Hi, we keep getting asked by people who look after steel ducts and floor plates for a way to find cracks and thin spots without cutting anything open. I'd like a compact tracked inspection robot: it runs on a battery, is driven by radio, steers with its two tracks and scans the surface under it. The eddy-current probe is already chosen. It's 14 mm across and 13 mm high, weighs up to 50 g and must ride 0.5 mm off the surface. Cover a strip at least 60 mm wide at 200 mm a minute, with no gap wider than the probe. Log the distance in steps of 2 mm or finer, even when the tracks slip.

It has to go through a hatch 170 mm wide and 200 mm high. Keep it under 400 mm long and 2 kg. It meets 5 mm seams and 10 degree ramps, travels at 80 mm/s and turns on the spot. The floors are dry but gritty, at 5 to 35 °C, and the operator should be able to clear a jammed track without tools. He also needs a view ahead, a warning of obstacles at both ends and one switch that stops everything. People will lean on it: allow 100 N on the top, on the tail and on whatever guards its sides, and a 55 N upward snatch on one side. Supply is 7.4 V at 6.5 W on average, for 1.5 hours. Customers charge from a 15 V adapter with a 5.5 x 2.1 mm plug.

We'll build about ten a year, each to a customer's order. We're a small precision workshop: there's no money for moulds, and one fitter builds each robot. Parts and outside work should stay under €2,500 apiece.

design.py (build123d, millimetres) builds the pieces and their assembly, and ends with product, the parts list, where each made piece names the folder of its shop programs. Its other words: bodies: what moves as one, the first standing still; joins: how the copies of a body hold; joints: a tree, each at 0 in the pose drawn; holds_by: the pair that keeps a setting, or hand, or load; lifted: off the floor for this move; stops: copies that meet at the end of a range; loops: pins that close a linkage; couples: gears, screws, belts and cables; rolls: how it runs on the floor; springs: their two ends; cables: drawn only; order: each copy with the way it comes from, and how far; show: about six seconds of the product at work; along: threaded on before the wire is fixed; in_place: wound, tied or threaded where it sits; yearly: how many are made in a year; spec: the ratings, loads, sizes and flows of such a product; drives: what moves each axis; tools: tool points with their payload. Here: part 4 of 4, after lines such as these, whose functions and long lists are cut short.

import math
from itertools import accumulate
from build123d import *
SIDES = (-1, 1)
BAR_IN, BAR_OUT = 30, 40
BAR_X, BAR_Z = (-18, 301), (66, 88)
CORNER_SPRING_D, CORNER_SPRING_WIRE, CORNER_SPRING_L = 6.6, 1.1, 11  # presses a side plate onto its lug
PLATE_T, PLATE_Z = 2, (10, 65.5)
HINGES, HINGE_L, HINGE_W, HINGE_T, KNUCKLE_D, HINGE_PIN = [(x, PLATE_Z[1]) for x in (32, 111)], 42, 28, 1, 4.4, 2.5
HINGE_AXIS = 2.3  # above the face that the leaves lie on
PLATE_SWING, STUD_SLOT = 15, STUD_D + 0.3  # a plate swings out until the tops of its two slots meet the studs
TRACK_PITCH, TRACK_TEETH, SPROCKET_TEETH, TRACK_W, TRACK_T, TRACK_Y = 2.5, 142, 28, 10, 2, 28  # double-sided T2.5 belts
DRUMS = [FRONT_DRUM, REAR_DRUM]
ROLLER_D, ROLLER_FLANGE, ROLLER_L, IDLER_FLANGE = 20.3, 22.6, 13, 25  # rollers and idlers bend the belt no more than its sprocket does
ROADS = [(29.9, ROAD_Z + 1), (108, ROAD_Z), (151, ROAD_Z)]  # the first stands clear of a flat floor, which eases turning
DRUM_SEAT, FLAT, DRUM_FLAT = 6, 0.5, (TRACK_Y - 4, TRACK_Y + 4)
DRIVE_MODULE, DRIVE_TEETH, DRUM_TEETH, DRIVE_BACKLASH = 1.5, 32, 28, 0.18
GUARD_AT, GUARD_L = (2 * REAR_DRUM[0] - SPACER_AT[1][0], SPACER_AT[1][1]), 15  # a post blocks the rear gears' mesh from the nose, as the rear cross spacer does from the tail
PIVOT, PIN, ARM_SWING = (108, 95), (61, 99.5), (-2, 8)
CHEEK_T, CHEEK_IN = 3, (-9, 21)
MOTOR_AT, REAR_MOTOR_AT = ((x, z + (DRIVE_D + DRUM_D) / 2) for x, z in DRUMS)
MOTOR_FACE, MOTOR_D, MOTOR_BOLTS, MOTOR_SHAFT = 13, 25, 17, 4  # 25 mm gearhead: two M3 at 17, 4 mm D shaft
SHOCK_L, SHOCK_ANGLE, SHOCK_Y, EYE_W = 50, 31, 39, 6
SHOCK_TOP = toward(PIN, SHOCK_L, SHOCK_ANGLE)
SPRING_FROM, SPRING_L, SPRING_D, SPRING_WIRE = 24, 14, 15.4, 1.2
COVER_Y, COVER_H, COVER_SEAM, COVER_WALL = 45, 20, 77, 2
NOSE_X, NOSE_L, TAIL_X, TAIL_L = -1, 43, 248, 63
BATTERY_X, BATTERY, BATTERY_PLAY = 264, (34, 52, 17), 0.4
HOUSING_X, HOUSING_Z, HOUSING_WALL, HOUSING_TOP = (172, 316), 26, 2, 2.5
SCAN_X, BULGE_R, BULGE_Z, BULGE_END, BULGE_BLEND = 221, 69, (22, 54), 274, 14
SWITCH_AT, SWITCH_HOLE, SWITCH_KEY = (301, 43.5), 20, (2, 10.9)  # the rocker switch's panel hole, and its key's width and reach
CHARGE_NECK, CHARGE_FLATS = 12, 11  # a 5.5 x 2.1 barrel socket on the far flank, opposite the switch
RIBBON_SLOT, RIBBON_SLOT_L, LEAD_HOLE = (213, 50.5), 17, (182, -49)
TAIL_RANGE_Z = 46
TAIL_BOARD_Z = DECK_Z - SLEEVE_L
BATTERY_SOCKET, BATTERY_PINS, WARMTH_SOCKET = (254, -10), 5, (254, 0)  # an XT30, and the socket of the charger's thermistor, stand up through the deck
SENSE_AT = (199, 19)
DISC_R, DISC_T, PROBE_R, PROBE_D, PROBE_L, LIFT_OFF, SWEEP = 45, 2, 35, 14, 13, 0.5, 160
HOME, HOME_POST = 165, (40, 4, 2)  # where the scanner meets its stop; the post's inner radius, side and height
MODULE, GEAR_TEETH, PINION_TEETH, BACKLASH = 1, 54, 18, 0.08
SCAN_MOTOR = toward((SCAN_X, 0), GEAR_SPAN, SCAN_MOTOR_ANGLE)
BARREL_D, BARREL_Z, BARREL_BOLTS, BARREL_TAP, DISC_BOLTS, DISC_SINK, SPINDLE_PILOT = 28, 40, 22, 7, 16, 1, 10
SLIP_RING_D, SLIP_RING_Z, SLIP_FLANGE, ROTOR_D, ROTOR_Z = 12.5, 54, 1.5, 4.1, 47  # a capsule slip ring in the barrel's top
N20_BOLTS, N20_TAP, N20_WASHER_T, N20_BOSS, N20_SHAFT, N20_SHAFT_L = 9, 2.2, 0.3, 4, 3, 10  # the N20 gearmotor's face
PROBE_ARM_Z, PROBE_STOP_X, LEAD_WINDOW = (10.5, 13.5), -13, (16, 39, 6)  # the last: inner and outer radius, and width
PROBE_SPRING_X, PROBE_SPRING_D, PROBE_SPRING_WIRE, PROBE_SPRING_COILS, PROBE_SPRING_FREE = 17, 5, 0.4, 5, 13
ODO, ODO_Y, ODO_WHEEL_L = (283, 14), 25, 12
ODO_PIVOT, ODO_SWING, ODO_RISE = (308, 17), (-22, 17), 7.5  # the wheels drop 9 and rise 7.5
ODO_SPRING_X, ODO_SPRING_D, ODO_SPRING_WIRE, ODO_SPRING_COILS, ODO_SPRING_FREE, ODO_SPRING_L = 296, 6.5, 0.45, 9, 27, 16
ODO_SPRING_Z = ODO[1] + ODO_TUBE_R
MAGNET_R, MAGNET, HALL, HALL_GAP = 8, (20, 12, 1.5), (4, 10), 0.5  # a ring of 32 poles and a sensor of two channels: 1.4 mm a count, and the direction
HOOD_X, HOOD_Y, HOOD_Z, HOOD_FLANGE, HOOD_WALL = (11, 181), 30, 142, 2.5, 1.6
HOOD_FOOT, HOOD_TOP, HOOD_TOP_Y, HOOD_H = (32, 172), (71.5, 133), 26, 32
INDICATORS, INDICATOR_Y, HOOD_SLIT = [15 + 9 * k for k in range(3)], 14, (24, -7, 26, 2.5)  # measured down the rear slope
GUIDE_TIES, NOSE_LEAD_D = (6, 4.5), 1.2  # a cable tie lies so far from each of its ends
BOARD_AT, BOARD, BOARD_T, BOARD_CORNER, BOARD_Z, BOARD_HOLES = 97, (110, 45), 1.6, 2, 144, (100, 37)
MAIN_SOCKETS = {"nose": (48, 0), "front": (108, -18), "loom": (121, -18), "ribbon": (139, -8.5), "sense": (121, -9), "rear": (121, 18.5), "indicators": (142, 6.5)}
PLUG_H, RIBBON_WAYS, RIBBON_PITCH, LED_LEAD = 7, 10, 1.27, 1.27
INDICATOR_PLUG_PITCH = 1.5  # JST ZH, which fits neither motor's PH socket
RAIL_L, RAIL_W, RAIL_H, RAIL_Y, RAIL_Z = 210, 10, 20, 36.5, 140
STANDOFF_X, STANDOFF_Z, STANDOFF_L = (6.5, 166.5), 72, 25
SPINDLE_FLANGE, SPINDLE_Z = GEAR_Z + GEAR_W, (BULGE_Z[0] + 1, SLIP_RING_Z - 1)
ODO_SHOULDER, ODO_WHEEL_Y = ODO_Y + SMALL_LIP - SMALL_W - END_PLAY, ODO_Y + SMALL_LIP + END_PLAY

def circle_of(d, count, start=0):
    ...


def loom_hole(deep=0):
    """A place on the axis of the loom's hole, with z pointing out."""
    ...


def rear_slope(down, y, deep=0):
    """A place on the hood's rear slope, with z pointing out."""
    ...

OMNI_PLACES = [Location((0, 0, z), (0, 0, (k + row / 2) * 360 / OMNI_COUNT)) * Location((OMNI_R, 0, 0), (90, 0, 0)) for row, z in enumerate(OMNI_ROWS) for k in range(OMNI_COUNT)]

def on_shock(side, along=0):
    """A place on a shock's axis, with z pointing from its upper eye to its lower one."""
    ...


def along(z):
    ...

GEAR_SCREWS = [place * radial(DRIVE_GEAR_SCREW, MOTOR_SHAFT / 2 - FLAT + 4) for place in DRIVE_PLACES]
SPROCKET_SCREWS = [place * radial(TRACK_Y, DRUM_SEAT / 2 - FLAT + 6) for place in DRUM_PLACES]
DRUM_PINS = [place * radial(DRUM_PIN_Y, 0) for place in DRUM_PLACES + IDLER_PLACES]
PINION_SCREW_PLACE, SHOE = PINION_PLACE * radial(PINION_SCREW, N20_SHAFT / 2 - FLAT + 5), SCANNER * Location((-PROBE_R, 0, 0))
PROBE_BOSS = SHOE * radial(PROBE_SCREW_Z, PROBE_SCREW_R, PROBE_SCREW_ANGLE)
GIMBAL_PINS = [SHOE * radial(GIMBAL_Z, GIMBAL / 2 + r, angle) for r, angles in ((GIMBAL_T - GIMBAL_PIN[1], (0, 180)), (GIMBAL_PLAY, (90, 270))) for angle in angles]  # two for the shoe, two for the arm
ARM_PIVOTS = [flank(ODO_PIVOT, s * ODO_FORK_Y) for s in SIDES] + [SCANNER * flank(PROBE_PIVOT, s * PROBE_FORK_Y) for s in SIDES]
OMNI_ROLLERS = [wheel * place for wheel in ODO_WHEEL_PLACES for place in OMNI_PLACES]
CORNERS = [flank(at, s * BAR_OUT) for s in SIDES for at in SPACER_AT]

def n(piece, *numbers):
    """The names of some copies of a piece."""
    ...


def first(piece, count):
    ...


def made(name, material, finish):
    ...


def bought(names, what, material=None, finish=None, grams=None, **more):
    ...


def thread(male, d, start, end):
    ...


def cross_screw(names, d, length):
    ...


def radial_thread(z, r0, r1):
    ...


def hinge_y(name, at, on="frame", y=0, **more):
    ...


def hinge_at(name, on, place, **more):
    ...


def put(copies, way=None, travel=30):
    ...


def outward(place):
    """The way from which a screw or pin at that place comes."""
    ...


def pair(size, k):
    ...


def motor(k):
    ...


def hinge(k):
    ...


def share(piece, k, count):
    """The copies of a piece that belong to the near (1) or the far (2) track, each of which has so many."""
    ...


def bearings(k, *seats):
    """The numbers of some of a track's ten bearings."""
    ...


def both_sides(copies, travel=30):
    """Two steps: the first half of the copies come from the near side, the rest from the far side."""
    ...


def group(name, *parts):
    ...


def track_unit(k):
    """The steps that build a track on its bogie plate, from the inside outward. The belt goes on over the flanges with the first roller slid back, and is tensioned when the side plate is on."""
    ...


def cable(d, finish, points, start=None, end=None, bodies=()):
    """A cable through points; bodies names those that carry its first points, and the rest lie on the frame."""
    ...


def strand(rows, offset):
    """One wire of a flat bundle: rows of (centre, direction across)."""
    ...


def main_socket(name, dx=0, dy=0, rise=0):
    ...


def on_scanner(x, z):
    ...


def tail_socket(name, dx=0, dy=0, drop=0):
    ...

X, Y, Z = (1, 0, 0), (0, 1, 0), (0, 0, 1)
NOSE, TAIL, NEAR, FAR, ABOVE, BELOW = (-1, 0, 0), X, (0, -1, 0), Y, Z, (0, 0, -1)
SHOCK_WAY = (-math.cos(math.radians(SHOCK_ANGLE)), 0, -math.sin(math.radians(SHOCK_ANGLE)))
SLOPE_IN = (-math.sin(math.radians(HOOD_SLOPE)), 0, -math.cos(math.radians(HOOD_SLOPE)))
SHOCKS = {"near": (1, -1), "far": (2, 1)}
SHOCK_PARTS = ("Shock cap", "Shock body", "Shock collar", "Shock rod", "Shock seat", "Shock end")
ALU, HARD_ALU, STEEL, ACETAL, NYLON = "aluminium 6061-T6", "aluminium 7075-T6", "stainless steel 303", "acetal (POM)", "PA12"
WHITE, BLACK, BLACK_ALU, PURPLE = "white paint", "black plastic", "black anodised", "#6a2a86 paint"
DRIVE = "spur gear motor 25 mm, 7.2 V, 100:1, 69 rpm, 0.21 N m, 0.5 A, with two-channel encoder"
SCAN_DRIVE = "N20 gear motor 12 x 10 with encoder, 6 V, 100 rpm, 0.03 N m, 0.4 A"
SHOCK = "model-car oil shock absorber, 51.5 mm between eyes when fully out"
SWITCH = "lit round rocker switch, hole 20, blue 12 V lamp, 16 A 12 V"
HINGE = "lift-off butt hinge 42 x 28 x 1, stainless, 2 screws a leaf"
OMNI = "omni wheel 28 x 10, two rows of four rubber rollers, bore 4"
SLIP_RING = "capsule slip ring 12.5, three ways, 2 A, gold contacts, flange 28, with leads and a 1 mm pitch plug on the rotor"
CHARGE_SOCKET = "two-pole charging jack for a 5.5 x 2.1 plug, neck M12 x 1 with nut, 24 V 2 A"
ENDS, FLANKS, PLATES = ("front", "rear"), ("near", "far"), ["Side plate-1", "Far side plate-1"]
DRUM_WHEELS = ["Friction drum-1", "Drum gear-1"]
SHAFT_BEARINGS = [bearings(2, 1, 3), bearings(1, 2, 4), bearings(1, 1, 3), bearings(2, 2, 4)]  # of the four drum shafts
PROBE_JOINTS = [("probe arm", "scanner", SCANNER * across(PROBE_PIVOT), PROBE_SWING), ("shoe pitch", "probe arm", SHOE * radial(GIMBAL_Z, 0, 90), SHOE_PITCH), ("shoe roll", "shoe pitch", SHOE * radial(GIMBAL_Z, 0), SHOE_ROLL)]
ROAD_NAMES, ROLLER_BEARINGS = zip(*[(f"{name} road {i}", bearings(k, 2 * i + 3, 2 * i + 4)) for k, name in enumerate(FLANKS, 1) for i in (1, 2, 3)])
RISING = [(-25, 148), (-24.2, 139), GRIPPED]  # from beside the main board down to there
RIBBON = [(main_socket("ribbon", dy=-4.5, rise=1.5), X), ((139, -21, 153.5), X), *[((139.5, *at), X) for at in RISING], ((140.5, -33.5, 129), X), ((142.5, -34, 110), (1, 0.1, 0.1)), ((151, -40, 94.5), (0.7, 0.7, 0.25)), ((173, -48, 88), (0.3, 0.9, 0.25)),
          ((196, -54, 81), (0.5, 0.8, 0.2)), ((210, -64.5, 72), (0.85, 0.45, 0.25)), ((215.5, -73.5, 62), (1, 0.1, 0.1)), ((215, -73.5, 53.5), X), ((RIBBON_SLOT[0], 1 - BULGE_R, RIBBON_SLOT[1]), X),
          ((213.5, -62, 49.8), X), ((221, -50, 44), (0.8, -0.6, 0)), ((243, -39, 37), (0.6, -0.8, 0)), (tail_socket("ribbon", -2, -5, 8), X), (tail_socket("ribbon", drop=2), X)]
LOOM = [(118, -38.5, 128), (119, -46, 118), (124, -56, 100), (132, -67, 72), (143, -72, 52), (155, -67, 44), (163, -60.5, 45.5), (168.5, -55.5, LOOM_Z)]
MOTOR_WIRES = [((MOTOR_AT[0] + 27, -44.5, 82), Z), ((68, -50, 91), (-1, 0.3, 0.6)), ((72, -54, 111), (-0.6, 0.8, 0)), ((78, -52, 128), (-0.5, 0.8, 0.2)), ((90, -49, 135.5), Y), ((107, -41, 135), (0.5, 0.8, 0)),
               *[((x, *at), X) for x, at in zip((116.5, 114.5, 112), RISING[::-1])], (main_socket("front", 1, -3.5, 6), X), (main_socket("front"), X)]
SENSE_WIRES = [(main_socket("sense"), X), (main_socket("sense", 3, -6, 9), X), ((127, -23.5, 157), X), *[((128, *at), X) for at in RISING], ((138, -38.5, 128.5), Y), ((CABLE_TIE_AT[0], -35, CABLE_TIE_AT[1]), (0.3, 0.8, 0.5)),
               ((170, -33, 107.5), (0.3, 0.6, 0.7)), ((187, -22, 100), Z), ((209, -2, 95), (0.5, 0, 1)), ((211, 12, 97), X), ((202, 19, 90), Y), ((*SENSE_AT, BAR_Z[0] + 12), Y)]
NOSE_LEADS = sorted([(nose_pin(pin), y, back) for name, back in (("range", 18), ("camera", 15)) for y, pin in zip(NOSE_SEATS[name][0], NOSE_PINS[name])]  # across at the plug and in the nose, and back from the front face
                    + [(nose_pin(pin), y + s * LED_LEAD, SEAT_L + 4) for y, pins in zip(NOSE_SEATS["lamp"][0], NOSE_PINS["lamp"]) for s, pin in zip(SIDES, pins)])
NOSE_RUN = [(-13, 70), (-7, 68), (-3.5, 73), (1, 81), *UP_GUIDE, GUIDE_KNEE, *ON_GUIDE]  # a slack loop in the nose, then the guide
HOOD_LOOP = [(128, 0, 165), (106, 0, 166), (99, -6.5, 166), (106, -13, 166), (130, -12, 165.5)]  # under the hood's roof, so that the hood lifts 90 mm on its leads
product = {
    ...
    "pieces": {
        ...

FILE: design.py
        **made("Hood", NYLON, "#1c1c1e paint"), **made("Tray", NYLON, BLACK),
        **made("Rail nut half", NYLON, "white plastic"), **made("Rail screw half", NYLON, "white plastic"), **made("Near bracket", NYLON, "white plastic"), **made("Far bracket", NYLON, "white plastic"),
        **made("Main board", "FR4", "green plastic"), **made("Tail board", "FR4", "green plastic"),

        **bought("Drive motor", DRIVE, "steel", "zinc steel", 78, threads=[thread(False, 3, (x, y, 0), (x, y, -5)) for x, y in circle_of(MOTOR_BOLTS, 2)]),
        **bought("End bell", DRIVE, "PA6", BLACK, 6), **bought("Encoder", DRIVE, "PA6", "#e9e0c4 plastic", 6), **bought("Motor shaft", DRIVE, "steel", "steel", 2),
        **bought("Encoder plug", "keyed six-way plug, 1.5 mm pitch, 2 A", "PA6", "white plastic", 1),
        **bought("Scanner motor", SCAN_DRIVE, "steel", "zinc steel", 10.5, threads=[thread(False, 1.6, (x, y, 0), (x, y, -N20_TAP)) for x, y in circle_of(N20_BOLTS, 2, 90)]),
        **bought("Scanner motor shaft", SCAN_DRIVE, "steel", "steel"),
        **bought("Shock cap, Shock collar, Shock seat", SHOCK, ALU, PURPLE), **bought("Shock body", SHOCK, ALU, "aluminium"), **bought("Shock rod", SHOCK, "steel", "chrome"), **bought("Shock end", SHOCK, "PA6", BLACK),
        **bought("Track", "timing belt T2.5, double-sided, 10 wide, endless, 355 long, 142 teeth", "rubber", "black rubber", 5.7, flexible=True),
        **bought("Sprocket", "timing pulley T2.5, 28 teeth, 10 mm belt, bore 6", ALU, BLACK_ALU, threads=radial_thread(ROLLER_L / 2, DRUM_SEAT / 2, 10)),
        **bought("Small outer ring, Small inner ring", "flanged ball bearing MF84ZZ, 4 x 8 x 3", "steel", "steel"),
        **bought("Large outer ring, Large inner ring", "sealed stainless flanged ball bearing SMF105-2RS, 5 x 10 x 4", "stainless steel 420", "steel"),
        **bought("Scanner outer ring, Scanner inner ring", "BEARING 688"),
        **bought("Drive tyre", "O-ring 40 x 3, NBR 70, stretched onto 42", "rubber NBR", "black rubber"),
        **bought("Odometer wheel", OMNI, "PC", BLACK), **bought("Odometer roller", OMNI, "rubber", "black rubber"),
        **bought("Skid", "zirconia ceramic disc 18 x 0.5, lapped, edges broken", "ceramic", "white plastic", 0.77),
        **bought("Magnet", "bonded ferrite encoder ring 20 x 12 x 1.5, 32 poles on its face", "plastic", BLACK, 1.1),
        **bought("Scanner motor washer", "washer M1.6, 1.7 x 4 x 0.3", "stainless steel 304", "stainless steel"),
        **bought("Upper leaf, Lower leaf", HINGE, "stainless steel 304", "chrome"),
        **bought("Slip ring", SLIP_RING, ALU, BLACK_ALU, 6), **bought("Slip ring rotor", SLIP_RING, "PA6", BLACK, 1), **bought("Rotor sleeve", "silicone tube 4 x 6, cut to 6", "silicone", "white plastic"),
        **bought("Charging socket", CHARGE_SOCKET, "PA6", BLACK, 2.4, threads=[{"male": True, "d": CHARGE_NECK, "pitch": 1, "from": [0, 0, -14], "to": [0, 0, 0]}]),
        **bought("Socket nut", CHARGE_SOCKET, "brass", "nickel", 2.1, threads=[{"male": False, "d": CHARGE_NECK, "pitch": 1, "from": [0, 0, -HOUSING_WALL - 4.3], "to": [0, 0, -HOUSING_WALL]}]),
        **bought("Standoff", "hexagon standoff M4 x 25, male-female, 7 across flats", ALU, "chrome", threads=[thread(True, 4, (0, 0, 0), (0, 0, -8)), thread(False, 4, (0, 0, STANDOFF_L), (0, 0, STANDOFF_L - 10))]),
        **bought("Arm post", "hexagon standoff M3 x 30, female-female, 5.5 across flats", ALU, "aluminium", threads=[thread(False, 3, (0, 0, z), (0, 0, z - s * 8)) for z, s in zip(CHEEK_IN, SIDES)]),
        **bought("Guard post", "hexagon standoff M3 x 15, threaded through, 5.5 across flats", ALU, "aluminium", threads=[thread(False, 3, (0, 0, 0), (0, 0, GUARD_L))]),
        **bought("Board sleeve, Pivot sleeve", "spacer sleeve M3, 6 x 3.2 x 8", ALU, "aluminium"),
        **bought("Battery", "lithium polymer pack 2S, 7.4 V, 1500 mAh, with protection and balancing board, two thermistors on a four-way lead, a third on a two-way lead, and XT30 plug", "plastic", "#20242c plastic", 62),
        **bought("Battery pad", "self-adhesive foam pad 34 x 52 x 3", "foam", "black rubber"),
        **bought("Sense socket", "self-adhesive keyed four-way socket, 2.5 mm pitch, 3 A", "PA6", "#141c50 plastic", 1),
        **bought("Switch", SWITCH, "PA6", BLACK, 6), **bought("Switch lens", SWITCH, "PC", "#4858ff plastic", 0.1),
        **bought("Indicator", "red LED 5 mm, 2 V 10 mA", "plastic", "#e02020 plastic", 0.3), **bought("Lamp", "white LED 5 mm, 3 V 20 mA", "plastic", "clear", 0.3),
        **bought("Camera", "serial camera module 20 x 20, 3.3 V 0.3 W", "plastic", BLACK, 6),
        **bought("Nose range sensor, Tail range sensor", "infrared range sensor 8 x 18, 3.3 V 0.05 W", "plastic", BLACK, 2),
        **bought("Probe", "eddy-current probe 14 x 13 with amplifier and three-way socket, 3.3 V 0.05 W", "plastic", "#d8741c plastic", 8),
        **bought("Hall sensor", "two-channel Hall encoder head 4 x 10, quadrature output, 3.3 V 0.02 W", "plastic", BLACK, 0.6),
        **bought("Cable tie", "push-mount cable tie for a 4 mm hole", "PA6", "white plastic"),
        **bought("Edge strip", "sponge-rubber edge trim for 3 mm sheet, cut to 37", "foam", "black rubber"), **bought("Loom stop, Lead tie", "cable tie 2.5 x 100, nylon, 80 N", "pa66", BLACK, 0.3, flexible=True),

        **cross_screw("Cover screw, Foot screw", 4, 12), **cross_screw("Hood screw", 3, 12), **cross_screw("Rail screw", 3, 10),
        **bought("Lug screw", "ISO4762 M3x8"), **bought("Hinge screw", "ISO4762 M3x6"), **bought("Upright screw", "ISO4762 M3x16"), **bought("Shock screw", "ISO4762 M4x25"), **bought("Scanner motor screw", "ISO4762 M1.6x4"),
        **bought("Motor screw, Board screw", "ISO7380 M3x6"), **bought("Deck screw, Disc screw, Pivot screw", "ISO7380 M3x12"), **bought("Tail board screw", "ISO7380 M3x20"),
        **bought("Post screw, Cup screw, Rear cup screw, Lower barrel screw, Upper barrel screw, Odometer screw, Tray screw, Lid screw, Guard screw", "ISO7380 M3x8"),
        **bought("Plate screw", "DIN 7991 countersunk socket screw M4 x 8", "stainless steel 304", "stainless steel", threads=[thread(True, 4, (0, 0, -2), (0, 0, -8))]),
        **bought("Bogie screw, Road screw", "ISO 7380-2 flanged button head screw M3 x 6", "steel", "blackened steel", threads=[thread(True, 3, (0, 0, 0), (0, 0, -6))]),
        **bought("Gear screw", "ISO4026 M3x4"), **bought("Sprocket screw", "ISO4026 M3x6"), **bought("Probe screw", "ISO4026 M3x5"), **bought("Pinion screw", "ISO4026 M2x5"),
        **bought("Frame screw", "ISO10642 M3x20"), **bought("Dowel", "ISO2338 3x8"), **bought("Hinge nut, Frame nut, Upright nut, Tail board nut, Rail nut", "ISO4032 M3"),
        **bought("Tie nut", "ISO10511 M4"), **bought("Tie washer", "ISO7089 M4"), **bought("Corner nut", "ISO10511 M3"), **bought("Corner washer", "ISO7089 M3"),
        **bought("Shock clip, Roller clip, Odometer clip", "DIN6799 3.2"), **bought("Rear cup nut", "CLINCH M3"),
        **bought("Spindle clip", "shaft circlip DIN 471 8 x 0.8, groove 7.6 x 0.9", "spring steel", "blackened steel", 0.235, flexible=True),
        **bought("Gimbal pin", "half-length grooved pin ISO 8745 2 x 6", "stainless steel 303", "stainless steel"),
        **bought("Drum pin", "slotted spring pin ISO 8752 2 x 12, heavy duty, 2.82 kN", "spring steel", "steel", 0.177, flexible=True),
        **bought("Housing insert, Lug insert, Tray insert, Pivot insert, Lid insert, Probe insert", "INSERT M3x4"),
    },
    "bodies": {
        "frame": [],
        "swing arm": ["Motor cheek-1", "Far cheek-1", "Pivot shaft-1", "Shock pin-1", "Motor cup-1", *motor(1)[:3], "Encoder plug-1",
                      *first("Shock clip", 2), *first("Arm post", 2), *first("Post screw", 4), *first("Cup screw", 2), *first("Motor screw", 2), *n("Large inner ring", 1, 2)],
        "front motor": ["Drive wheel-1", "Drive tyre-1", "Motor shaft-1", "Gear screw-1"], "rear motor": ["Drive gear-1", "Motor shaft-2", "Gear screw-2"],
        **{f"{name} shock": [f"{part}-{k}" for part in SHOCK_PARTS[:3] + ("Shock spring",)] for name, (k, _) in SHOCKS.items()},
        **{f"{name} rod": [f"{part}-{k}" for part in SHOCK_PARTS[3:]] for name, (k, _) in SHOCKS.items()},
        **{f"{name} plate": [PLATES[k - 1], *[f"{part}-{k}" for part in ("Bogie plate", "Nose tie", "Track")], f"Tie washer-{k + 2}", f"Tie nut-{k + 2}", *share("Lower leaf", k, 2),
                             *[copy for part in ("Bogie post", "Plate screw", "Road shaft", "Road screw", "Roller clip") for copy in share(part, k, 3)],
                             *[copy for part in ("Hinge screw", "Hinge nut", "Bogie screw") for copy in share(part, k, 4)],
                             *n("Large outer ring", *bearings(k, 1, 2, 3, 4)), *n("Large inner ring", *bearings(k, *range(5, 11)))] for k, name in enumerate(FLANKS, 1)},
        **{f"{end} drum": [DRUM_WHEELS[k - 1], *[f"{part}-{k}" for part in ("Drum shaft", "Drum pin", "Sprocket", "Sprocket screw")], *n("Large inner ring", *SHAFT_BEARINGS[k - 1])] for k, end in enumerate(ENDS, 1)},
        **{f"{name} idler": [f"Idler-{k}", f"Drum shaft-{k + 2}", f"Drum pin-{k + 2}", *n("Large inner ring", *SHAFT_BEARINGS[k + 1])] for k, name in enumerate(FLANKS, 1)},
        **{name: [f"Roller-{k}", *n("Large outer ring", *ROLLER_BEARINGS[k - 1])] for k, name in enumerate(ROAD_NAMES, 1)},
        "odometer arm": ["Odometer block-1", "Hall sensor-1", *first("Small outer ring", 2)],
        "odometer": ["Odometer axle-1", "Odometer wheel-1", "Odometer clip-1", "Magnet-1", *first("Small inner ring", 2)],
        "loose wheel": ["Odometer wheel-2"],
        **{f"omni roller {k}": [copy] for k, copy in enumerate(first("Odometer roller", len(OMNI_ROLLERS)), 1)},
        "scanner": ["Spindle-1", "Spindle clip-1", "Slip ring rotor-1", "Rotor sleeve-1", "Gear-1", "Scanner disc-1", "Probe spring-1", *first("Disc screw", 3), *first("Scanner inner ring", 2),
                    *[f"Pivot {part}-{k}" for part in ("insert", "sleeve", "screw") for k in (3, 4)]],
        "probe arm": ["Probe arm-1"], "shoe pitch": ["Probe gimbal-1", *first("Gimbal pin", 4)], "shoe roll": ["Probe shoe-1", "Skid-1", "Probe-1", "Probe insert-1", "Probe screw-1"],
        "scanner pinion": ["Pinion-1", "Pinion screw-1", "Scanner motor shaft-1"],
    },
    "joins": [
        *[[ring, "Odometer block-1", "glue"] for ring in first("Small outer ring", 2)],
        *[[ring, "Odometer axle-1", "press"] for ring in first("Small inner ring", 2)],
        *[[f"Large outer ring-{k}", f"{name.title()} upright-1", "press"] for k, name in enumerate(FLANKS, 1)],
        *[[f"Large outer ring-{ring}", plate, "press"] for k in (1, 2) for plate, seats in ((PLATES[k - 1], (1, 2)), (f"Bogie plate-{k}", (3, 4))) for ring in bearings(k, *seats)],
        *[[f"Large outer ring-{ring}", f"Roller-{k}", "press"] for k, rings in enumerate(ROLLER_BEARINGS, 1) for ring in rings],
        *[[f"Large inner ring-{ring}", shaft, "press"] for shaft, rings in zip(["Pivot shaft-1", *first("Drum shaft", 4), *first("Road shaft", 6)], [(1, 2), *SHAFT_BEARINGS, *ROLLER_BEARINGS]) for ring in rings],
        *[[ring, "Scanner barrel-1", "press"] for ring in first("Scanner outer ring", 2)],
        *[[ring, "Spindle-1", "press"] for ring in first("Scanner inner ring", 2)],
        *[[f"Dowel-{k + 1}", ("Near bar-1", "Far bar-1")[k // 2], "press"] for k in range(4)],
        *[[f"Drum pin-{k}", part, "press"] for k, wheel in enumerate(DRUM_WHEELS + first("Idler", 2), 1) for part in (wheel, f"Drum shaft-{k}")],
        *[[pin, "Probe gimbal-1", "press"] for pin in first("Gimbal pin", 4)], *[[nut, "Far upright-1", "press"] for nut in first("Rear cup nut", 3)],
        *[[insert, host, "press"] for host, inserts in (("Tray-1", first("Lug insert", 4) + first("Tray insert", 8)), ("Tail housing-1", first("Housing insert", 2)), ("Bulge lid-1", first("Lid insert", 2)),
                                                        ("Odometer bracket-1", n("Pivot insert", 1, 2)), ("Scanner disc-1", n("Pivot insert", 3, 4)), ("Probe shoe-1", ["Probe insert-1"])) for insert in inserts],
        ["Odometer wheel-1", "Odometer axle-1", "glue"], ["Drive tyre-1", "Drive wheel-1", "glue"], ["Skid-1", "Probe shoe-1", "glue"], *[[tie, "Tray-1", "tie"] for tie in first("Lead tie", 2)],
        *[[part, "Nose shell-2", "glue"] for part in ["Camera-1", *first("Lamp", 2), *first("Nose range sensor", 2)]],
        *[[lamp, "Hood-1", "glue"] for lamp in first("Indicator", 3)],
        ["Magnet-1", "Odometer wheel-1", "glue"], ["Hall sensor-1", "Odometer block-1", "glue"], ["Tail range sensor-1", "Tail housing-1", "glue"],
        ["Battery tray-1", "Deck-1", "glue"], ["Battery pad-1", "Battery-1", "glue"], ["Sense socket-1", "Deck-1", "glue"], ["Switch-1", "Tail housing-1", "snap"], ["Cable tie-1", "Near upright-1", "snap"],
        *[[f"Encoder plug-{k}", f"Encoder-{k}", "press"] for k in (1, 2)], ["Rotor sleeve-1", "Spindle-1", "press"], ["Rotor sleeve-1", "Slip ring rotor-1", "press"], ["Edge strip-1", "Near upright-1", "clamp"],
    ],
    "joints": [
        *[{"name": f"{name} plate", "type": "hinge", "on": "frame", "moves": f"{name} plate", "at": [HINGES[1][0], s * (BAR_OUT + HINGE_AXIS), PLATE_Z[1]], "axis": [s, 0, 0],
           "range": [0, PLATE_SWING], "holds_by": "load", "lifted": True} for name, s in zip(FLANKS, SIDES)],  # the corner springs bring it back
        hinge_y("swing arm", PIVOT, range=list(ARM_SWING), holds_by="load", after={"far plate": PLATE_SWING}),  # with the plate shut, its tyre rests on the drum at 0
        hinge_y("front motor", MOTOR_AT, "swing arm"), hinge_y("rear motor", REAR_MOTOR_AT),
        *[hinge_y(f"{name} shock", SHOCK_TOP, y=s * SHOCK_Y) for name, (_, s) in SHOCKS.items()],
        *[{"name": f"{name} rod", "type": "slide", "on": f"{name} shock", "moves": f"{name} rod", "at": [PIN[0], s * SHOCK_Y, PIN[1]], "axis": list(SHOCK_WAY)} for name, (_, s) in SHOCKS.items()],
        *[hinge_y(f"{end} drum", at, f"{name} plate", -s * TRACK_Y) for end, at, name, s in zip(ENDS, DRUMS, FLANKS[::-1], SIDES)],
        *[hinge_y(f"{name} idler", at, f"{name} plate", s * TRACK_Y) for name, at, s in zip(FLANKS, DRUMS, SIDES)],
        *[hinge_y(f"{name} road {i}", at, f"{name} plate", s * TRACK_Y) for name, s in zip(FLANKS, SIDES) for i, at in enumerate(ROADS, 1)],
        hinge_y("odometer arm", ODO_PIVOT, range=list(ODO_SWING), holds_by="load", lifted=True),  # it drops to its lip only over a hollow, or when the robot is lifted
        hinge_y("odometer", ODO, "odometer arm"), hinge_y("loose wheel", ODO, "odometer arm", ODO_WHEEL_Y + ODO_WHEEL_L / 2),
        *[hinge_at(f"omni roller {k + 1}", ("odometer", "loose wheel")[k // len(OMNI_PLACES)], place) for k, place in enumerate(OMNI_ROLLERS)],
        {"name": "scanner", "type": "hinge", "on": "frame", "moves": "scanner", "at": [SCAN_X, 0, BARREL_Z], "axis": list(Z), "range": [-HOME, HOME]},
        *[hinge_at(name, on, place, range=[-swing, swing], holds_by="load", lifted=True) for name, on, place, swing in PROBE_JOINTS],
        {"name": "scanner pinion", "type": "hinge", "on": "frame", "moves": "scanner pinion", "at": [*SCAN_MOTOR, BARREL_Z], "axis": list(Z)},
    ],
    "stops": [
        *[{"joint": "swing arm", "at": at, "between": ["Shock pin-1", "Near upright-1"]} for at in ARM_SWING],
        *[{"joint": f"{name} plate", "at": at, "between": [plate, stop]} for name, plate in zip(FLANKS, PLATES) for at, stop in ((0, f"{name.title()} bar-1"), (PLATE_SWING, "Cross spacer-1"))],
        *[{"joint": "odometer arm", "at": at, "between": ["Odometer block-1", stop]} for at, stop in zip(ODO_SWING, ("Odometer bracket-1", "Tail housing-1"))],
        *[{"joint": name, "at": s * swing, "between": ["Probe arm-1", "Probe shoe-1" if "shoe" in name else "Scanner disc-1"]} for name, _, _, swing in PROBE_JOINTS for s in SIDES],
        *[{"joint": "scanner", "at": s * HOME, "between": ["Scanner disc-1", "Tail housing-1"]} for s in SIDES],
    ],
    "loops": [{"between": [f"{name} rod", "swing arm"], "at": [PIN[0], s * SHOCK_Y, PIN[1]], "axis": list(Y)} for name, (_, s) in SHOCKS.items()],
    "springs": [
        *[{"copy": f"Corner spring-{k + 1}", "from": [f"{FLANKS[k // 2]} plate", list(place.position)], "to": ["frame", list((place * along(CORNER_SPRING_L)).position)]} for k, place in enumerate(CORNERS)],
        {"copy": "Odometer spring-1", "from": ["odometer arm", [ODO_SPRING_X, 0, ODO_SPRING_Z]], "to": ["frame", [ODO_SPRING_X, 0, ODO_SPRING_Z + ODO_SPRING_L]]},
        {"copy": "Probe spring-1", "from": ["probe arm", on_scanner(PROBE_SPRING_X, PROBE_ARM_Z[1])], "to": ["scanner", on_scanner(PROBE_SPRING_X, BULGE_Z[0])]},
        *[{"copy": f"Shock spring-{k}", "from": [f"{name} shock", list(on_shock(s, SPRING_FROM).position)], "to": [f"{name} rod", list(on_shock(s, SPRING_FROM + SPRING_L).position)]} for name, (k, s) in SHOCKS.items()],
    ],
    "couples": [
        {"follows": "front drum", "drive": "front motor", "between": ["Friction drum-1", "Drive tyre-1"], "friction": True},
        {"follows": "rear drum", "drive": "rear motor", "ratio": -DRIVE_TEETH / DRUM_TEETH, "between": ["Drum gear-1", "Drive gear-1"]},
        *[{"follows": wheel, "drive": f"{ENDS[2 - k]} drum", "between": [copy, f"Sprocket-{3 - k}"], "belt": f"Track-{k}"}
          for k, name in enumerate(FLANKS, 1) for wheel, copy in ((f"{name} idler", f"Idler-{k}"), *zip(ROAD_NAMES[3 * k - 3:], share("Roller", k, 3)))],
        {"follows": "scanner pinion", "drive": "scanner", "ratio": -GEAR_TEETH / PINION_TEETH, "between": ["Pinion-1", "Gear-1"]},
    ],
    "rolls": {"along": list(NOSE), "wheels": [["near road 3", "Roller-3"], ["odometer", *share("Odometer roller", 1, len(OMNI_PLACES))], ["loose wheel", *share("Odometer roller", 2, len(OMNI_PLACES))]], "driven_by": "near road 3"},
    "drives": [
        *[{"joint": f"{end} motor", "by": [f"Drive motor-{k}", f"Motor shaft-{k}"], "rated": 0.21, "peak": 0.5, "speed": 414} for k, end in enumerate(ENDS, 1)],
        {"joint": "scanner", "by": ["Scanner motor-1", "Scanner motor shaft-1"], "rated": 0.08, "peak": 0.16, "speed": 200},
    ],
    "tools": [{"on": "Probe-1", "at": on_scanner(-PROBE_R, LIFT_OFF), "payload_kg": 0.05}],
    # Supply: the 7.4 V pack feeds the tail board's 3 A resettable fuse, then the lit switch, which is also the stop, then the braided loom (3 A) to the main board, where a P-channel MOSFET blocks a reversed supply. Nothing else leaves the cells.
    # 7.4 V rail, 3 A peak: one DRV8833 drives the front motor (bridge A, motor wires) and the rear motor (bridge B, rear lead), each limited to 1.1 A;
    # a second drives the 6 V scanner motor (ribbon and scanner lead), limited to 0.8 A, which is 0.16 N m at the disc. The pack's voltage is read from this rail, behind the switch,
    # and the scanner's duty is 6 V over that voltage, so it keeps its speed until the pack is empty.
    # 3.3 V rail, 1 A, from the converter: controller and radio; gyro; both drive encoders (their motors' leads); camera, lamps and nose range sensors (nose leads); indicators (hood leads);
    # scanner encoder, probe (through the slip ring), Hall sensor and tail range sensor (ribbon, tail board and their leads). Probe and range sensors each have an analogue input.
    # The four white wires are two of the pack's thermistors, which touch no cell terminal.
    # A 15 V adapter (up to 24 V is safe) plugs into the far flank and feeds the tail board's charger through a diode. Switched on or off, it gives the pack 1 A up to 8.4 V,
    # stops after three hours, and charges only while the pack's third thermistor reads 0 to 40 C.
    # The red wires of the loom and the charging lead go to pin 1 of their plugs, and the jack's centre pin is positive.
    # Every lead is laid in with its plugs on: through the open bulge, the cable notch and the tray's window. The tail board's sockets are reached through the scanner's opening.
    "cables": [
        *[cable(1.2, "#b05a60 plastic" if k == RIBBON_WAYS - 1 else "#b9b7bb plastic", strand(RIBBON, (k - (RIBBON_WAYS - 1) / 2) * RIBBON_PITCH), NEAR, ABOVE) for k in range(RIBBON_WAYS)],
        cable(10, "black rubber", LOOM),
        *[cable(1.7, finish, [main_socket("loom", -dx), main_socket("loom", -dx, -3.5, 6), *[(122 - dx, *at) for at in RISING], *[(x, y, z + dx) for x, y, z in LOOM], *[tuple(loom_hole(deep).position + (0, 0, dx)) for deep in (0, 7)],
                              (205, -33, 44 + dx), (236, -12 + 2 * dx, 39), tail_socket("loom", 0, dx)], ABOVE, ABOVE) for dx, finish in ((-0.9, "#a01818 plastic"), (0.9, BLACK))],
        *[cable(1.1, finish, strand(MOTOR_WIRES, (k - 2.5) * 1.15), TAIL, BELOW, ["swing arm"]) for k, finish in enumerate(("#b8322a plastic", "#3fae55 plastic", "#3fae55 plastic", "#d8c040 plastic", "#8a5a50 plastic", "#56504a plastic"))],
        cable(2.6, BLACK, [(REAR_MOTOR_AT[0] - 2, 44.3, REAR_MOTOR_AT[1] + 27), (141, 39.5, 120), (137, 29, 123), (130, 24, 132), (124, 24.8, 146), main_socket("rear", 1.5, 4.5, 7), main_socket("rear", 0, -1)], ABOVE, BELOW),
        *[cable(1.3, finish, strand(SENSE_WIRES, (k - 1.5) * 1.3), ABOVE, BELOW) for k, finish in enumerate(("white plastic", "#e6c8c4 plastic", "white plastic", "white plastic"))],
        cable(2.2, BLACK, [(SENSE_AT[0] + 3, SENSE_AT[1], 69), (222, 26, 68.5), (247, 26.5, 69), (257, 22, 77), (BATTERY_X, 16, 79)], TAIL, (1, -0.5, 0)),
        cable(1.6, "#4a1418 plastic", [on_scanner(*at) for at in ((-PROBE_R, LIFT_OFF + PROBE_L), (-28, 19.5), (-9, 16.5), (0, SPINDLE_Z[0]), (0, ROTOR_Z))], ABOVE, ABOVE, ["shoe roll", "probe arm"] + ["scanner"] * 3),
        cable(2, "#4a1418 plastic", [(SCAN_X, 0, BAR_Z[0]), (215, -7, 85), (215, -22, 96), (219.5, -36, 97), (219.5, -46, 86), (212, -47, 69), (192, -48, 65), (*LEAD_HOLE, BULGE_Z[1]), (190, -37, 49), (225, -24, 49), (246, 4, 39), tail_socket("probe")], ABOVE, ABOVE),
        *[cable(1.7, finish, [(BATTERY_X, BATTERY_SOCKET[1], 80 - d), (BATTERY_SOCKET[0] + 5 + d / 2, BATTERY_SOCKET[1], 79 - d), *[(BATTERY_SOCKET[0] + d, BATTERY_SOCKET[1], z) for z in (72, TAIL_BOARD_Z + PLUG_H)]], NOSE, BELOW)
          for d, finish in ((BATTERY_PINS / 2, "#a01818 plastic"), (-BATTERY_PINS / 2, BLACK))],
        cable(1.8, BLACK, [(BATTERY_X, WARMTH_SOCKET[1], 78), (WARMTH_SOCKET[0] + 3, WARMTH_SOCKET[1], 76), (*WARMTH_SOCKET, 70), (*WARMTH_SOCKET, TAIL_BOARD_Z + PLUG_H)], NOSE, BELOW),
        *[cable(1.7, finish, [(SWITCH_AT[0], 22 - COVER_Y, SWITCH_AT[1] + 5 * k), (297, -14 + 2 * k, 41 + 3 * k), (283, -8 + 2.5 * k, 39), tail_socket("switch", 0, 2.5 * k)], FAR, ABOVE) for k, finish in ((-1, "#a01818 plastic"), (0, "#d8741c plastic"), (1, BLACK))],
        *[cable(1.3, finish, [(SWITCH_AT[0], COVER_Y - 18.5, SWITCH_AT[1] + 4 * k), (294, 20, 42 + 2.5 * k), (272, 24 - 3 * k, 40.5), tail_socket("charge", 1 - 2 * k)], NEAR, ABOVE) for k, finish in enumerate(("#a01818 plastic", BLACK))],
        cable(2.4, BLACK, [(SCAN_MOTOR[0] + 4, SCAN_MOTOR[1] + 5, 65), (198, 6, 56), (214, 21, 48), (236, 17, 39), tail_socket("scanner")], (1, 1, -3), ABOVE),
        cable(1.8, BLACK, [(ODO[0], HALL[1] - ODO_WHEEL_Y, ODO[1] + MAGNET_R), (284, -11.5, 27), (286, -7, 35), (284, 7, 37), (277, 17, 40), tail_socket("odometer")], FAR, ABOVE, ["odometer arm"]),
        cable(1.8, BLACK, [(HOUSING_X[1] - 18, 0, TAIL_RANGE_Z), (289, 2, 44), (280, 5, 40), tail_socket("range")], NOSE, ABOVE),
        *[cable(NOSE_LEAD_D, BLACK, [(NOSE_X - NOSE_L + back, y, COVER_SEAM), (-19, 0.7 * y, COVER_SEAM - 1.5), *[(x, 1.3 * k + 0.2 * y * (x < -10), z + 0.2 * y * (x < -5)) for x, z in NOSE_RUN], (MAIN_SOCKETS["nose"][0], pin, BOARD_Z - PLUG_H)], TAIL, ABOVE)
          for k, (pin, y, back) in enumerate(NOSE_LEADS, -3)],
        *[cable(0.9, BLACK, [tuple(rear_slope(down, INDICATOR_Y + s * LED_LEAD, HOOD_WALL + 4).position), (135 + 6.5 * k, INDICATOR_Y + s * LED_LEAD, 159 - 3.2 * k),
                             *[(x, INDICATOR_Y + y + s * (0.5 if y > -10 else -0.5), z + k) for x, y, z in HOOD_LOOP], main_socket("indicators", -2.5, 1.5 - 2.5 * k + s, 8), main_socket("indicators", 0, (2 - 2 * k + s / 2) * INDICATOR_PLUG_PITCH)], SLOPE_IN, BELOW)
          for k, down in enumerate(INDICATORS) for s in SIDES],
    ],
    # Every screw and plain nut on a metal thread, but those of the end covers, goes in with medium threadlocker.
    # The frame is stacked from the near side: each cross member stands in a pilot or bearing until the far side closes on it. Each track is built and tensioned on the bench, and hung on whole.
    "order": [
        group("drive wheel", put(["Drive wheel-1"]), {"put": ["Drive tyre-1"], "in_place": "opened"}),
        group("arm", put(["Motor cheek-1"]), put(["Motor cup-1"], FAR), put(first("Cup screw", 2), NEAR), put(motor(1), NEAR, 60), put(first("Motor screw", 2), FAR), put(["@drive wheel"], FAR), put(["Gear screw-1"], outward(GEAR_SCREWS[0])),
              put(["Pivot shaft-1", "Shock pin-1", *first("Arm post", 2)], FAR, 60), put(["Far cheek-1"], FAR, 40), both_sides(first("Post screw", 4))),
        group("near upright", put(["Near upright-1"]), put(pair("Large", 1), FAR), put(["Guard post-1"], FAR), put(["Guard screw-1"], NEAR)),
        group("far upright", put(["Far upright-1"]), put(pair("Large", 2), NEAR), put(first("Rear cup nut", 3), NEAR)),
        *[group(f"{name} side", put([f"{name.title()} bar-1"]), put(share("Dowel", k, 2), way), put([f"@{name} upright"], way), put(share("Frame screw", k, 2), way), put([f"Upright screw-{k}"], out), put([f"Upright nut-{k}"], way))
          for k, name, way, out in ((1, "near", FAR, NEAR), (2, "far", NEAR, FAR))],
        group("cartridge", put(["Rear cup-1"]), put(motor(2), FAR, 70), put(n("Motor screw", 3, 4), NEAR)),
        *[group(f"{name} shock", put([f"{part}-{k}" for part in SHOCK_PARTS[:4]]), *[put([f"{part}-{k}"], SHOCK_WAY) for part in ("Shock spring", *SHOCK_PARTS[4:])]) for name, (k, _) in SHOCKS.items()],
        *[group(f"plate {k}", put([PLATES[k - 1]]), *[put(pair("Large", ring), way) for ring in bearings(k, 1, 2)], *[put(leaves, out) for leaves in hinges], put(share("Hinge screw", k, 4), out), put(share("Hinge nut", k, 4), way))
          for k, way, out, hinges in ((1, FAR, NEAR, [["Lower leaf-1"], hinge(2)]), (2, NEAR, FAR, [hinge(3), hinge(4)]))],
        *[group(f"{end} drum", put([f"Drum shaft-{k}"]), put([DRUM_WHEELS[k - 1]], way), put([f"Drum pin-{k}"], outward(DRUM_PINS[k - 1])), put([f"Sprocket-{k}"], out), put([f"Sprocket screw-{k}"], outward(SPROCKET_SCREWS[k - 1])))
          for k, end, way, out in ((1, "front", NEAR, FAR), (2, "rear", FAR, NEAR))],

        *[group(f"{name} idler", put([f"Drum shaft-{k + 2}"]), put([f"Idler-{k}"], out, 40), put([f"Drum pin-{k + 2}"], outward(DRUM_PINS[k + 1]))) for k, name, out in ((1, "near", NEAR), (2, "far", FAR))],
        *[group(f"roller {k}", put([f"Roller-{k}"]), *[put(pair("Large", ring), way) for ring, way in zip(rings, (FAR, NEAR) if k < 4 else (NEAR, FAR))]) for k, rings in enumerate(ROLLER_BEARINGS, 1)],
        *[group(f"{name} track", track_unit(k)) for k, name in enumerate(FLANKS, 1)],
        group("rotor", put(["Slip ring-1", "Slip ring rotor-1"]), put(["Rotor sleeve-1"], BELOW)),
        # A tube through the open barrel backs the lower inner ring while the spindle is pressed in. The upper bearing follows, pressed by both its rings, with spindle and barrel on the anvil.
        group("scanner", put(["Scanner barrel-1"]), put(pair("Scanner", 1), BELOW), put(["Scanner plate-1"], BELOW), put(first("Lower barrel screw", 3), BELOW),
              put(["Scanner motor-1", "Scanner motor shaft-1"], ABOVE), put(first("Scanner motor washer", 2), BELOW), put(first("Scanner motor screw", 2), BELOW), put(["Pinion-1"], BELOW), put(["Pinion screw-1"], outward(PINION_SCREW_PLACE)),
              put(["Spindle-1"], BELOW), put(pair("Scanner", 2), ABOVE), put(["Spindle clip-1"], ABOVE), put(["@rotor"], ABOVE)),
        group("deck", put(["Deck-1"]), put(["@scanner"], BELOW), put(first("Upper barrel screw", 3), ABOVE), put(first("Board sleeve", 2), BELOW), put(["Tail board-1"], BELOW), put(first("Tail board screw", 2), BELOW),
              put(first("Tail board nut", 2), ABOVE), put(["Battery tray-1", "Sense socket-1"], ABOVE)),
        *[group(f"tail wheel {k}", put([f"Odometer wheel-{k}", *share("Odometer roller", k, len(OMNI_PLACES))]), [put(["Magnet-1"], FAR)] * (k == 1)) for k in (1, 2)],
        group("odometer", put(["Odometer bracket-1"]), both_sides(first("Pivot insert", 2)), put(["Odometer block-1"], NOSE), both_sides(first("Pivot sleeve", 2)), both_sides(first("Pivot screw", 2)), put(["Odometer axle-1"], FAR, 80),
              put(pair("Small", 1), NEAR), put(pair("Small", 2), FAR), put(["Hall sensor-1"], NEAR), both_sides(["@tail wheel 1", "@tail wheel 2"]), put(["Odometer clip-1"], NOSE, 8), put(["Odometer spring-1"], ABOVE)),
        group("housing", put(["Tail housing-1"]), put(first("Housing insert", 2), BELOW), put(["Tail range sensor-1"], NOSE), put(["Switch-1", "Switch lens-1"], NEAR), put(["Charging socket-1"], FAR), {"put": ["Socket nut-1"], "path": [[0, -30, 0], [-25, 0, 0], [0, 0, 35]]}),
        group("lid", put(["Bulge lid-1"]), put(first("Lid insert", 2), BELOW)),
        group("disc", put(["Scanner disc-1"]), *[put([f"Pivot insert-{k + 1}"], outward(ARM_PIVOTS[k])) for k in (2, 3)]),
        group("shoe", put(["Probe shoe-1"]), put(["Probe insert-1"], outward(PROBE_BOSS)), put(["Skid-1"], BELOW), put(["Probe-1"], ABOVE), put(["Probe screw-1"], outward(PROBE_BOSS)),
              put(["Probe gimbal-1"], ABOVE), *[put([f"Gimbal pin-{k}"], outward(GIMBAL_PINS[k - 1])) for k in (1, 2)]),
        group("probe", put(["Probe arm-1"]), put(["@shoe"], BELOW), *[put([f"Gimbal pin-{k}"], outward(GIMBAL_PINS[k - 1])) for k in (3, 4)], put(["Probe spring-1"], ABOVE)),
        group("tray", put(["Tray-1"]), both_sides(first("Lug insert", 4)), put(first("Tray insert", 8), ABOVE)),
        group("hood", put(["Hood-1"]), put(first("Indicator", 3), SLOPE_IN)),
        group("lower nose", put(["Nose shell-2"]), put(["Camera-1", *first("Lamp", 2), *first("Nose range sensor", 2)], ABOVE)),
        *[group(f"rail {k}", put([f"Rail nut half-{k}"]), put(n("Rail nut", 3 * k - 2, 3 * k - 1, 3 * k), NEAR), put(first(bracket, 2), FAR), put([f"Rail screw half-{k}"], FAR), put(n("Rail screw", 3 * k - 2, 3 * k - 1, 3 * k), FAR))
          for k, bracket in ((1, "Near bracket"), (2, "Far bracket"))],
        put(["@near side"]), put(["@arm", "Tie bar-1", "Shock tie-1", *first("Cross spacer", 2)], FAR, 90), put(["@far side"], FAR, 80), *both_sides(first("Tie washer", 2)), *both_sides(first("Tie nut", 2)),
        *both_sides(first("Shock bush", 2)), *both_sides(["@near shock", "@far shock"]), *both_sides(first("Shock screw", 2)), put(first("Shock clip", 2), NOSE, 10),
        *both_sides(["@near track", "@far track"], 60), put(["Relieved leaf-1"], NOSE), *both_sides(first("Frame nut", 4)), *both_sides(first("Lug screw", 4)),
        *both_sides(first("Corner spring", 4)), *both_sides(first("Corner washer", 4)), *both_sides(first("Corner nut", 4)),
        put(["Drive gear-1"], ABOVE, 80), put(["@cartridge"], FAR, 70), put(first("Rear cup screw", 3), FAR), put(["Gear screw-2"], outward(GEAR_SCREWS[1])), put(["Encoder plug-1"], TAIL, 10), put(["Encoder plug-2"], ABOVE, 10),
        put(["@deck"], BELOW), put(["@housing"], BELOW, 50), put(first("Deck screw", 6), BELOW, 60), put(["@odometer"], BELOW), put(first("Odometer screw", 2), BELOW),
        {"put": ["Loom stop-1"], "in_place": "tied"}, put(["@lid"], ABOVE, 35), put(first("Lid screw", 2), BELOW),
        put(["Gear-1"], BELOW), put(["@disc"], BELOW), put(first("Disc screw", 3), BELOW), put(["@probe"], BELOW), *[put([f"Pivot {part}-{k + 1}"], outward(ARM_PIVOTS[k]), 15) for part in ("sleeve", "screw") for k in (2, 3)],
        put(["Edge strip-1"], ABOVE), put(["@tray"], ABOVE), *both_sides(first("Tray screw", 4)), put(["Main board-1"], ABOVE), put(first("Board screw", 4), ABOVE), put(["Cable tie-1"], NEAR),
        put(["Battery-1"], ABOVE), put(["Battery pad-1"], ABOVE), put(["Tail cover-1"], ABOVE), put(["@lower nose"], NOSE), {"put": first("Lead tie", 2), "in_place": "tied"}, put(["Nose shell-1"], ABOVE), *both_sides(n("Cover screw", 1, 3, 5, 2, 4, 6)),
        *both_sides(first("Standoff", 4)), *both_sides(["@rail 1", "@rail 2"], 50), *both_sides(first("Foot screw", 4)), put(["@hood"], ABOVE), put(first("Hood screw", 4), ABOVE),
    ],
    "show": [
        {"light": True, "seconds": 0.3},
        {"move": {"front motor": 480, "rear motor": 480, "scanner": SWEEP}, "seconds": 1.2, "steady": True},
        {"move": {"front motor": 509, "rear motor": 509, "scanner": -SWEEP}, "seconds": 1.6, "steady": True},
        {"move": {"front motor": 538, "rear motor": 538, "scanner": SWEEP}, "seconds": 1.6, "steady": True},
        {"move": {"front motor": 858, "rear motor": 218}, "seconds": 0.8, "steady": True},
        {"move": {"front motor": 1258, "rear motor": 618, "scanner": 0}, "seconds": 1, "steady": True},
    ],
    "spec": {"grams": 1600, "size": [360, 140, 174], "volts": 7.4, "watts": 6.5, "run_hours": 1.5,
             "loads": [{"on": "Rail nut half-1", "newtons": 100, "way": list(BELOW), "at": [RAIL_L / 2, -RAIL_Y, RAIL_Z + RAIL_H]},
                       {"on": "Rail screw half-2", "newtons": 55, "way": list(ABOVE), "at": [RAIL_L / 2, RAIL_Y, RAIL_Z]},
                       {"on": "Hood-1", "newtons": 100, "way": list(BELOW), "at": [sum(HOOD_TOP) / 2, 0, HOOD_Z + HOOD_H]},
                       {"on": "Tail cover-1", "newtons": 100, "way": list(BELOW), "at": [TAIL_X + TAIL_L / 2, 0, COVER_SEAM + COVER_H]}]},
}
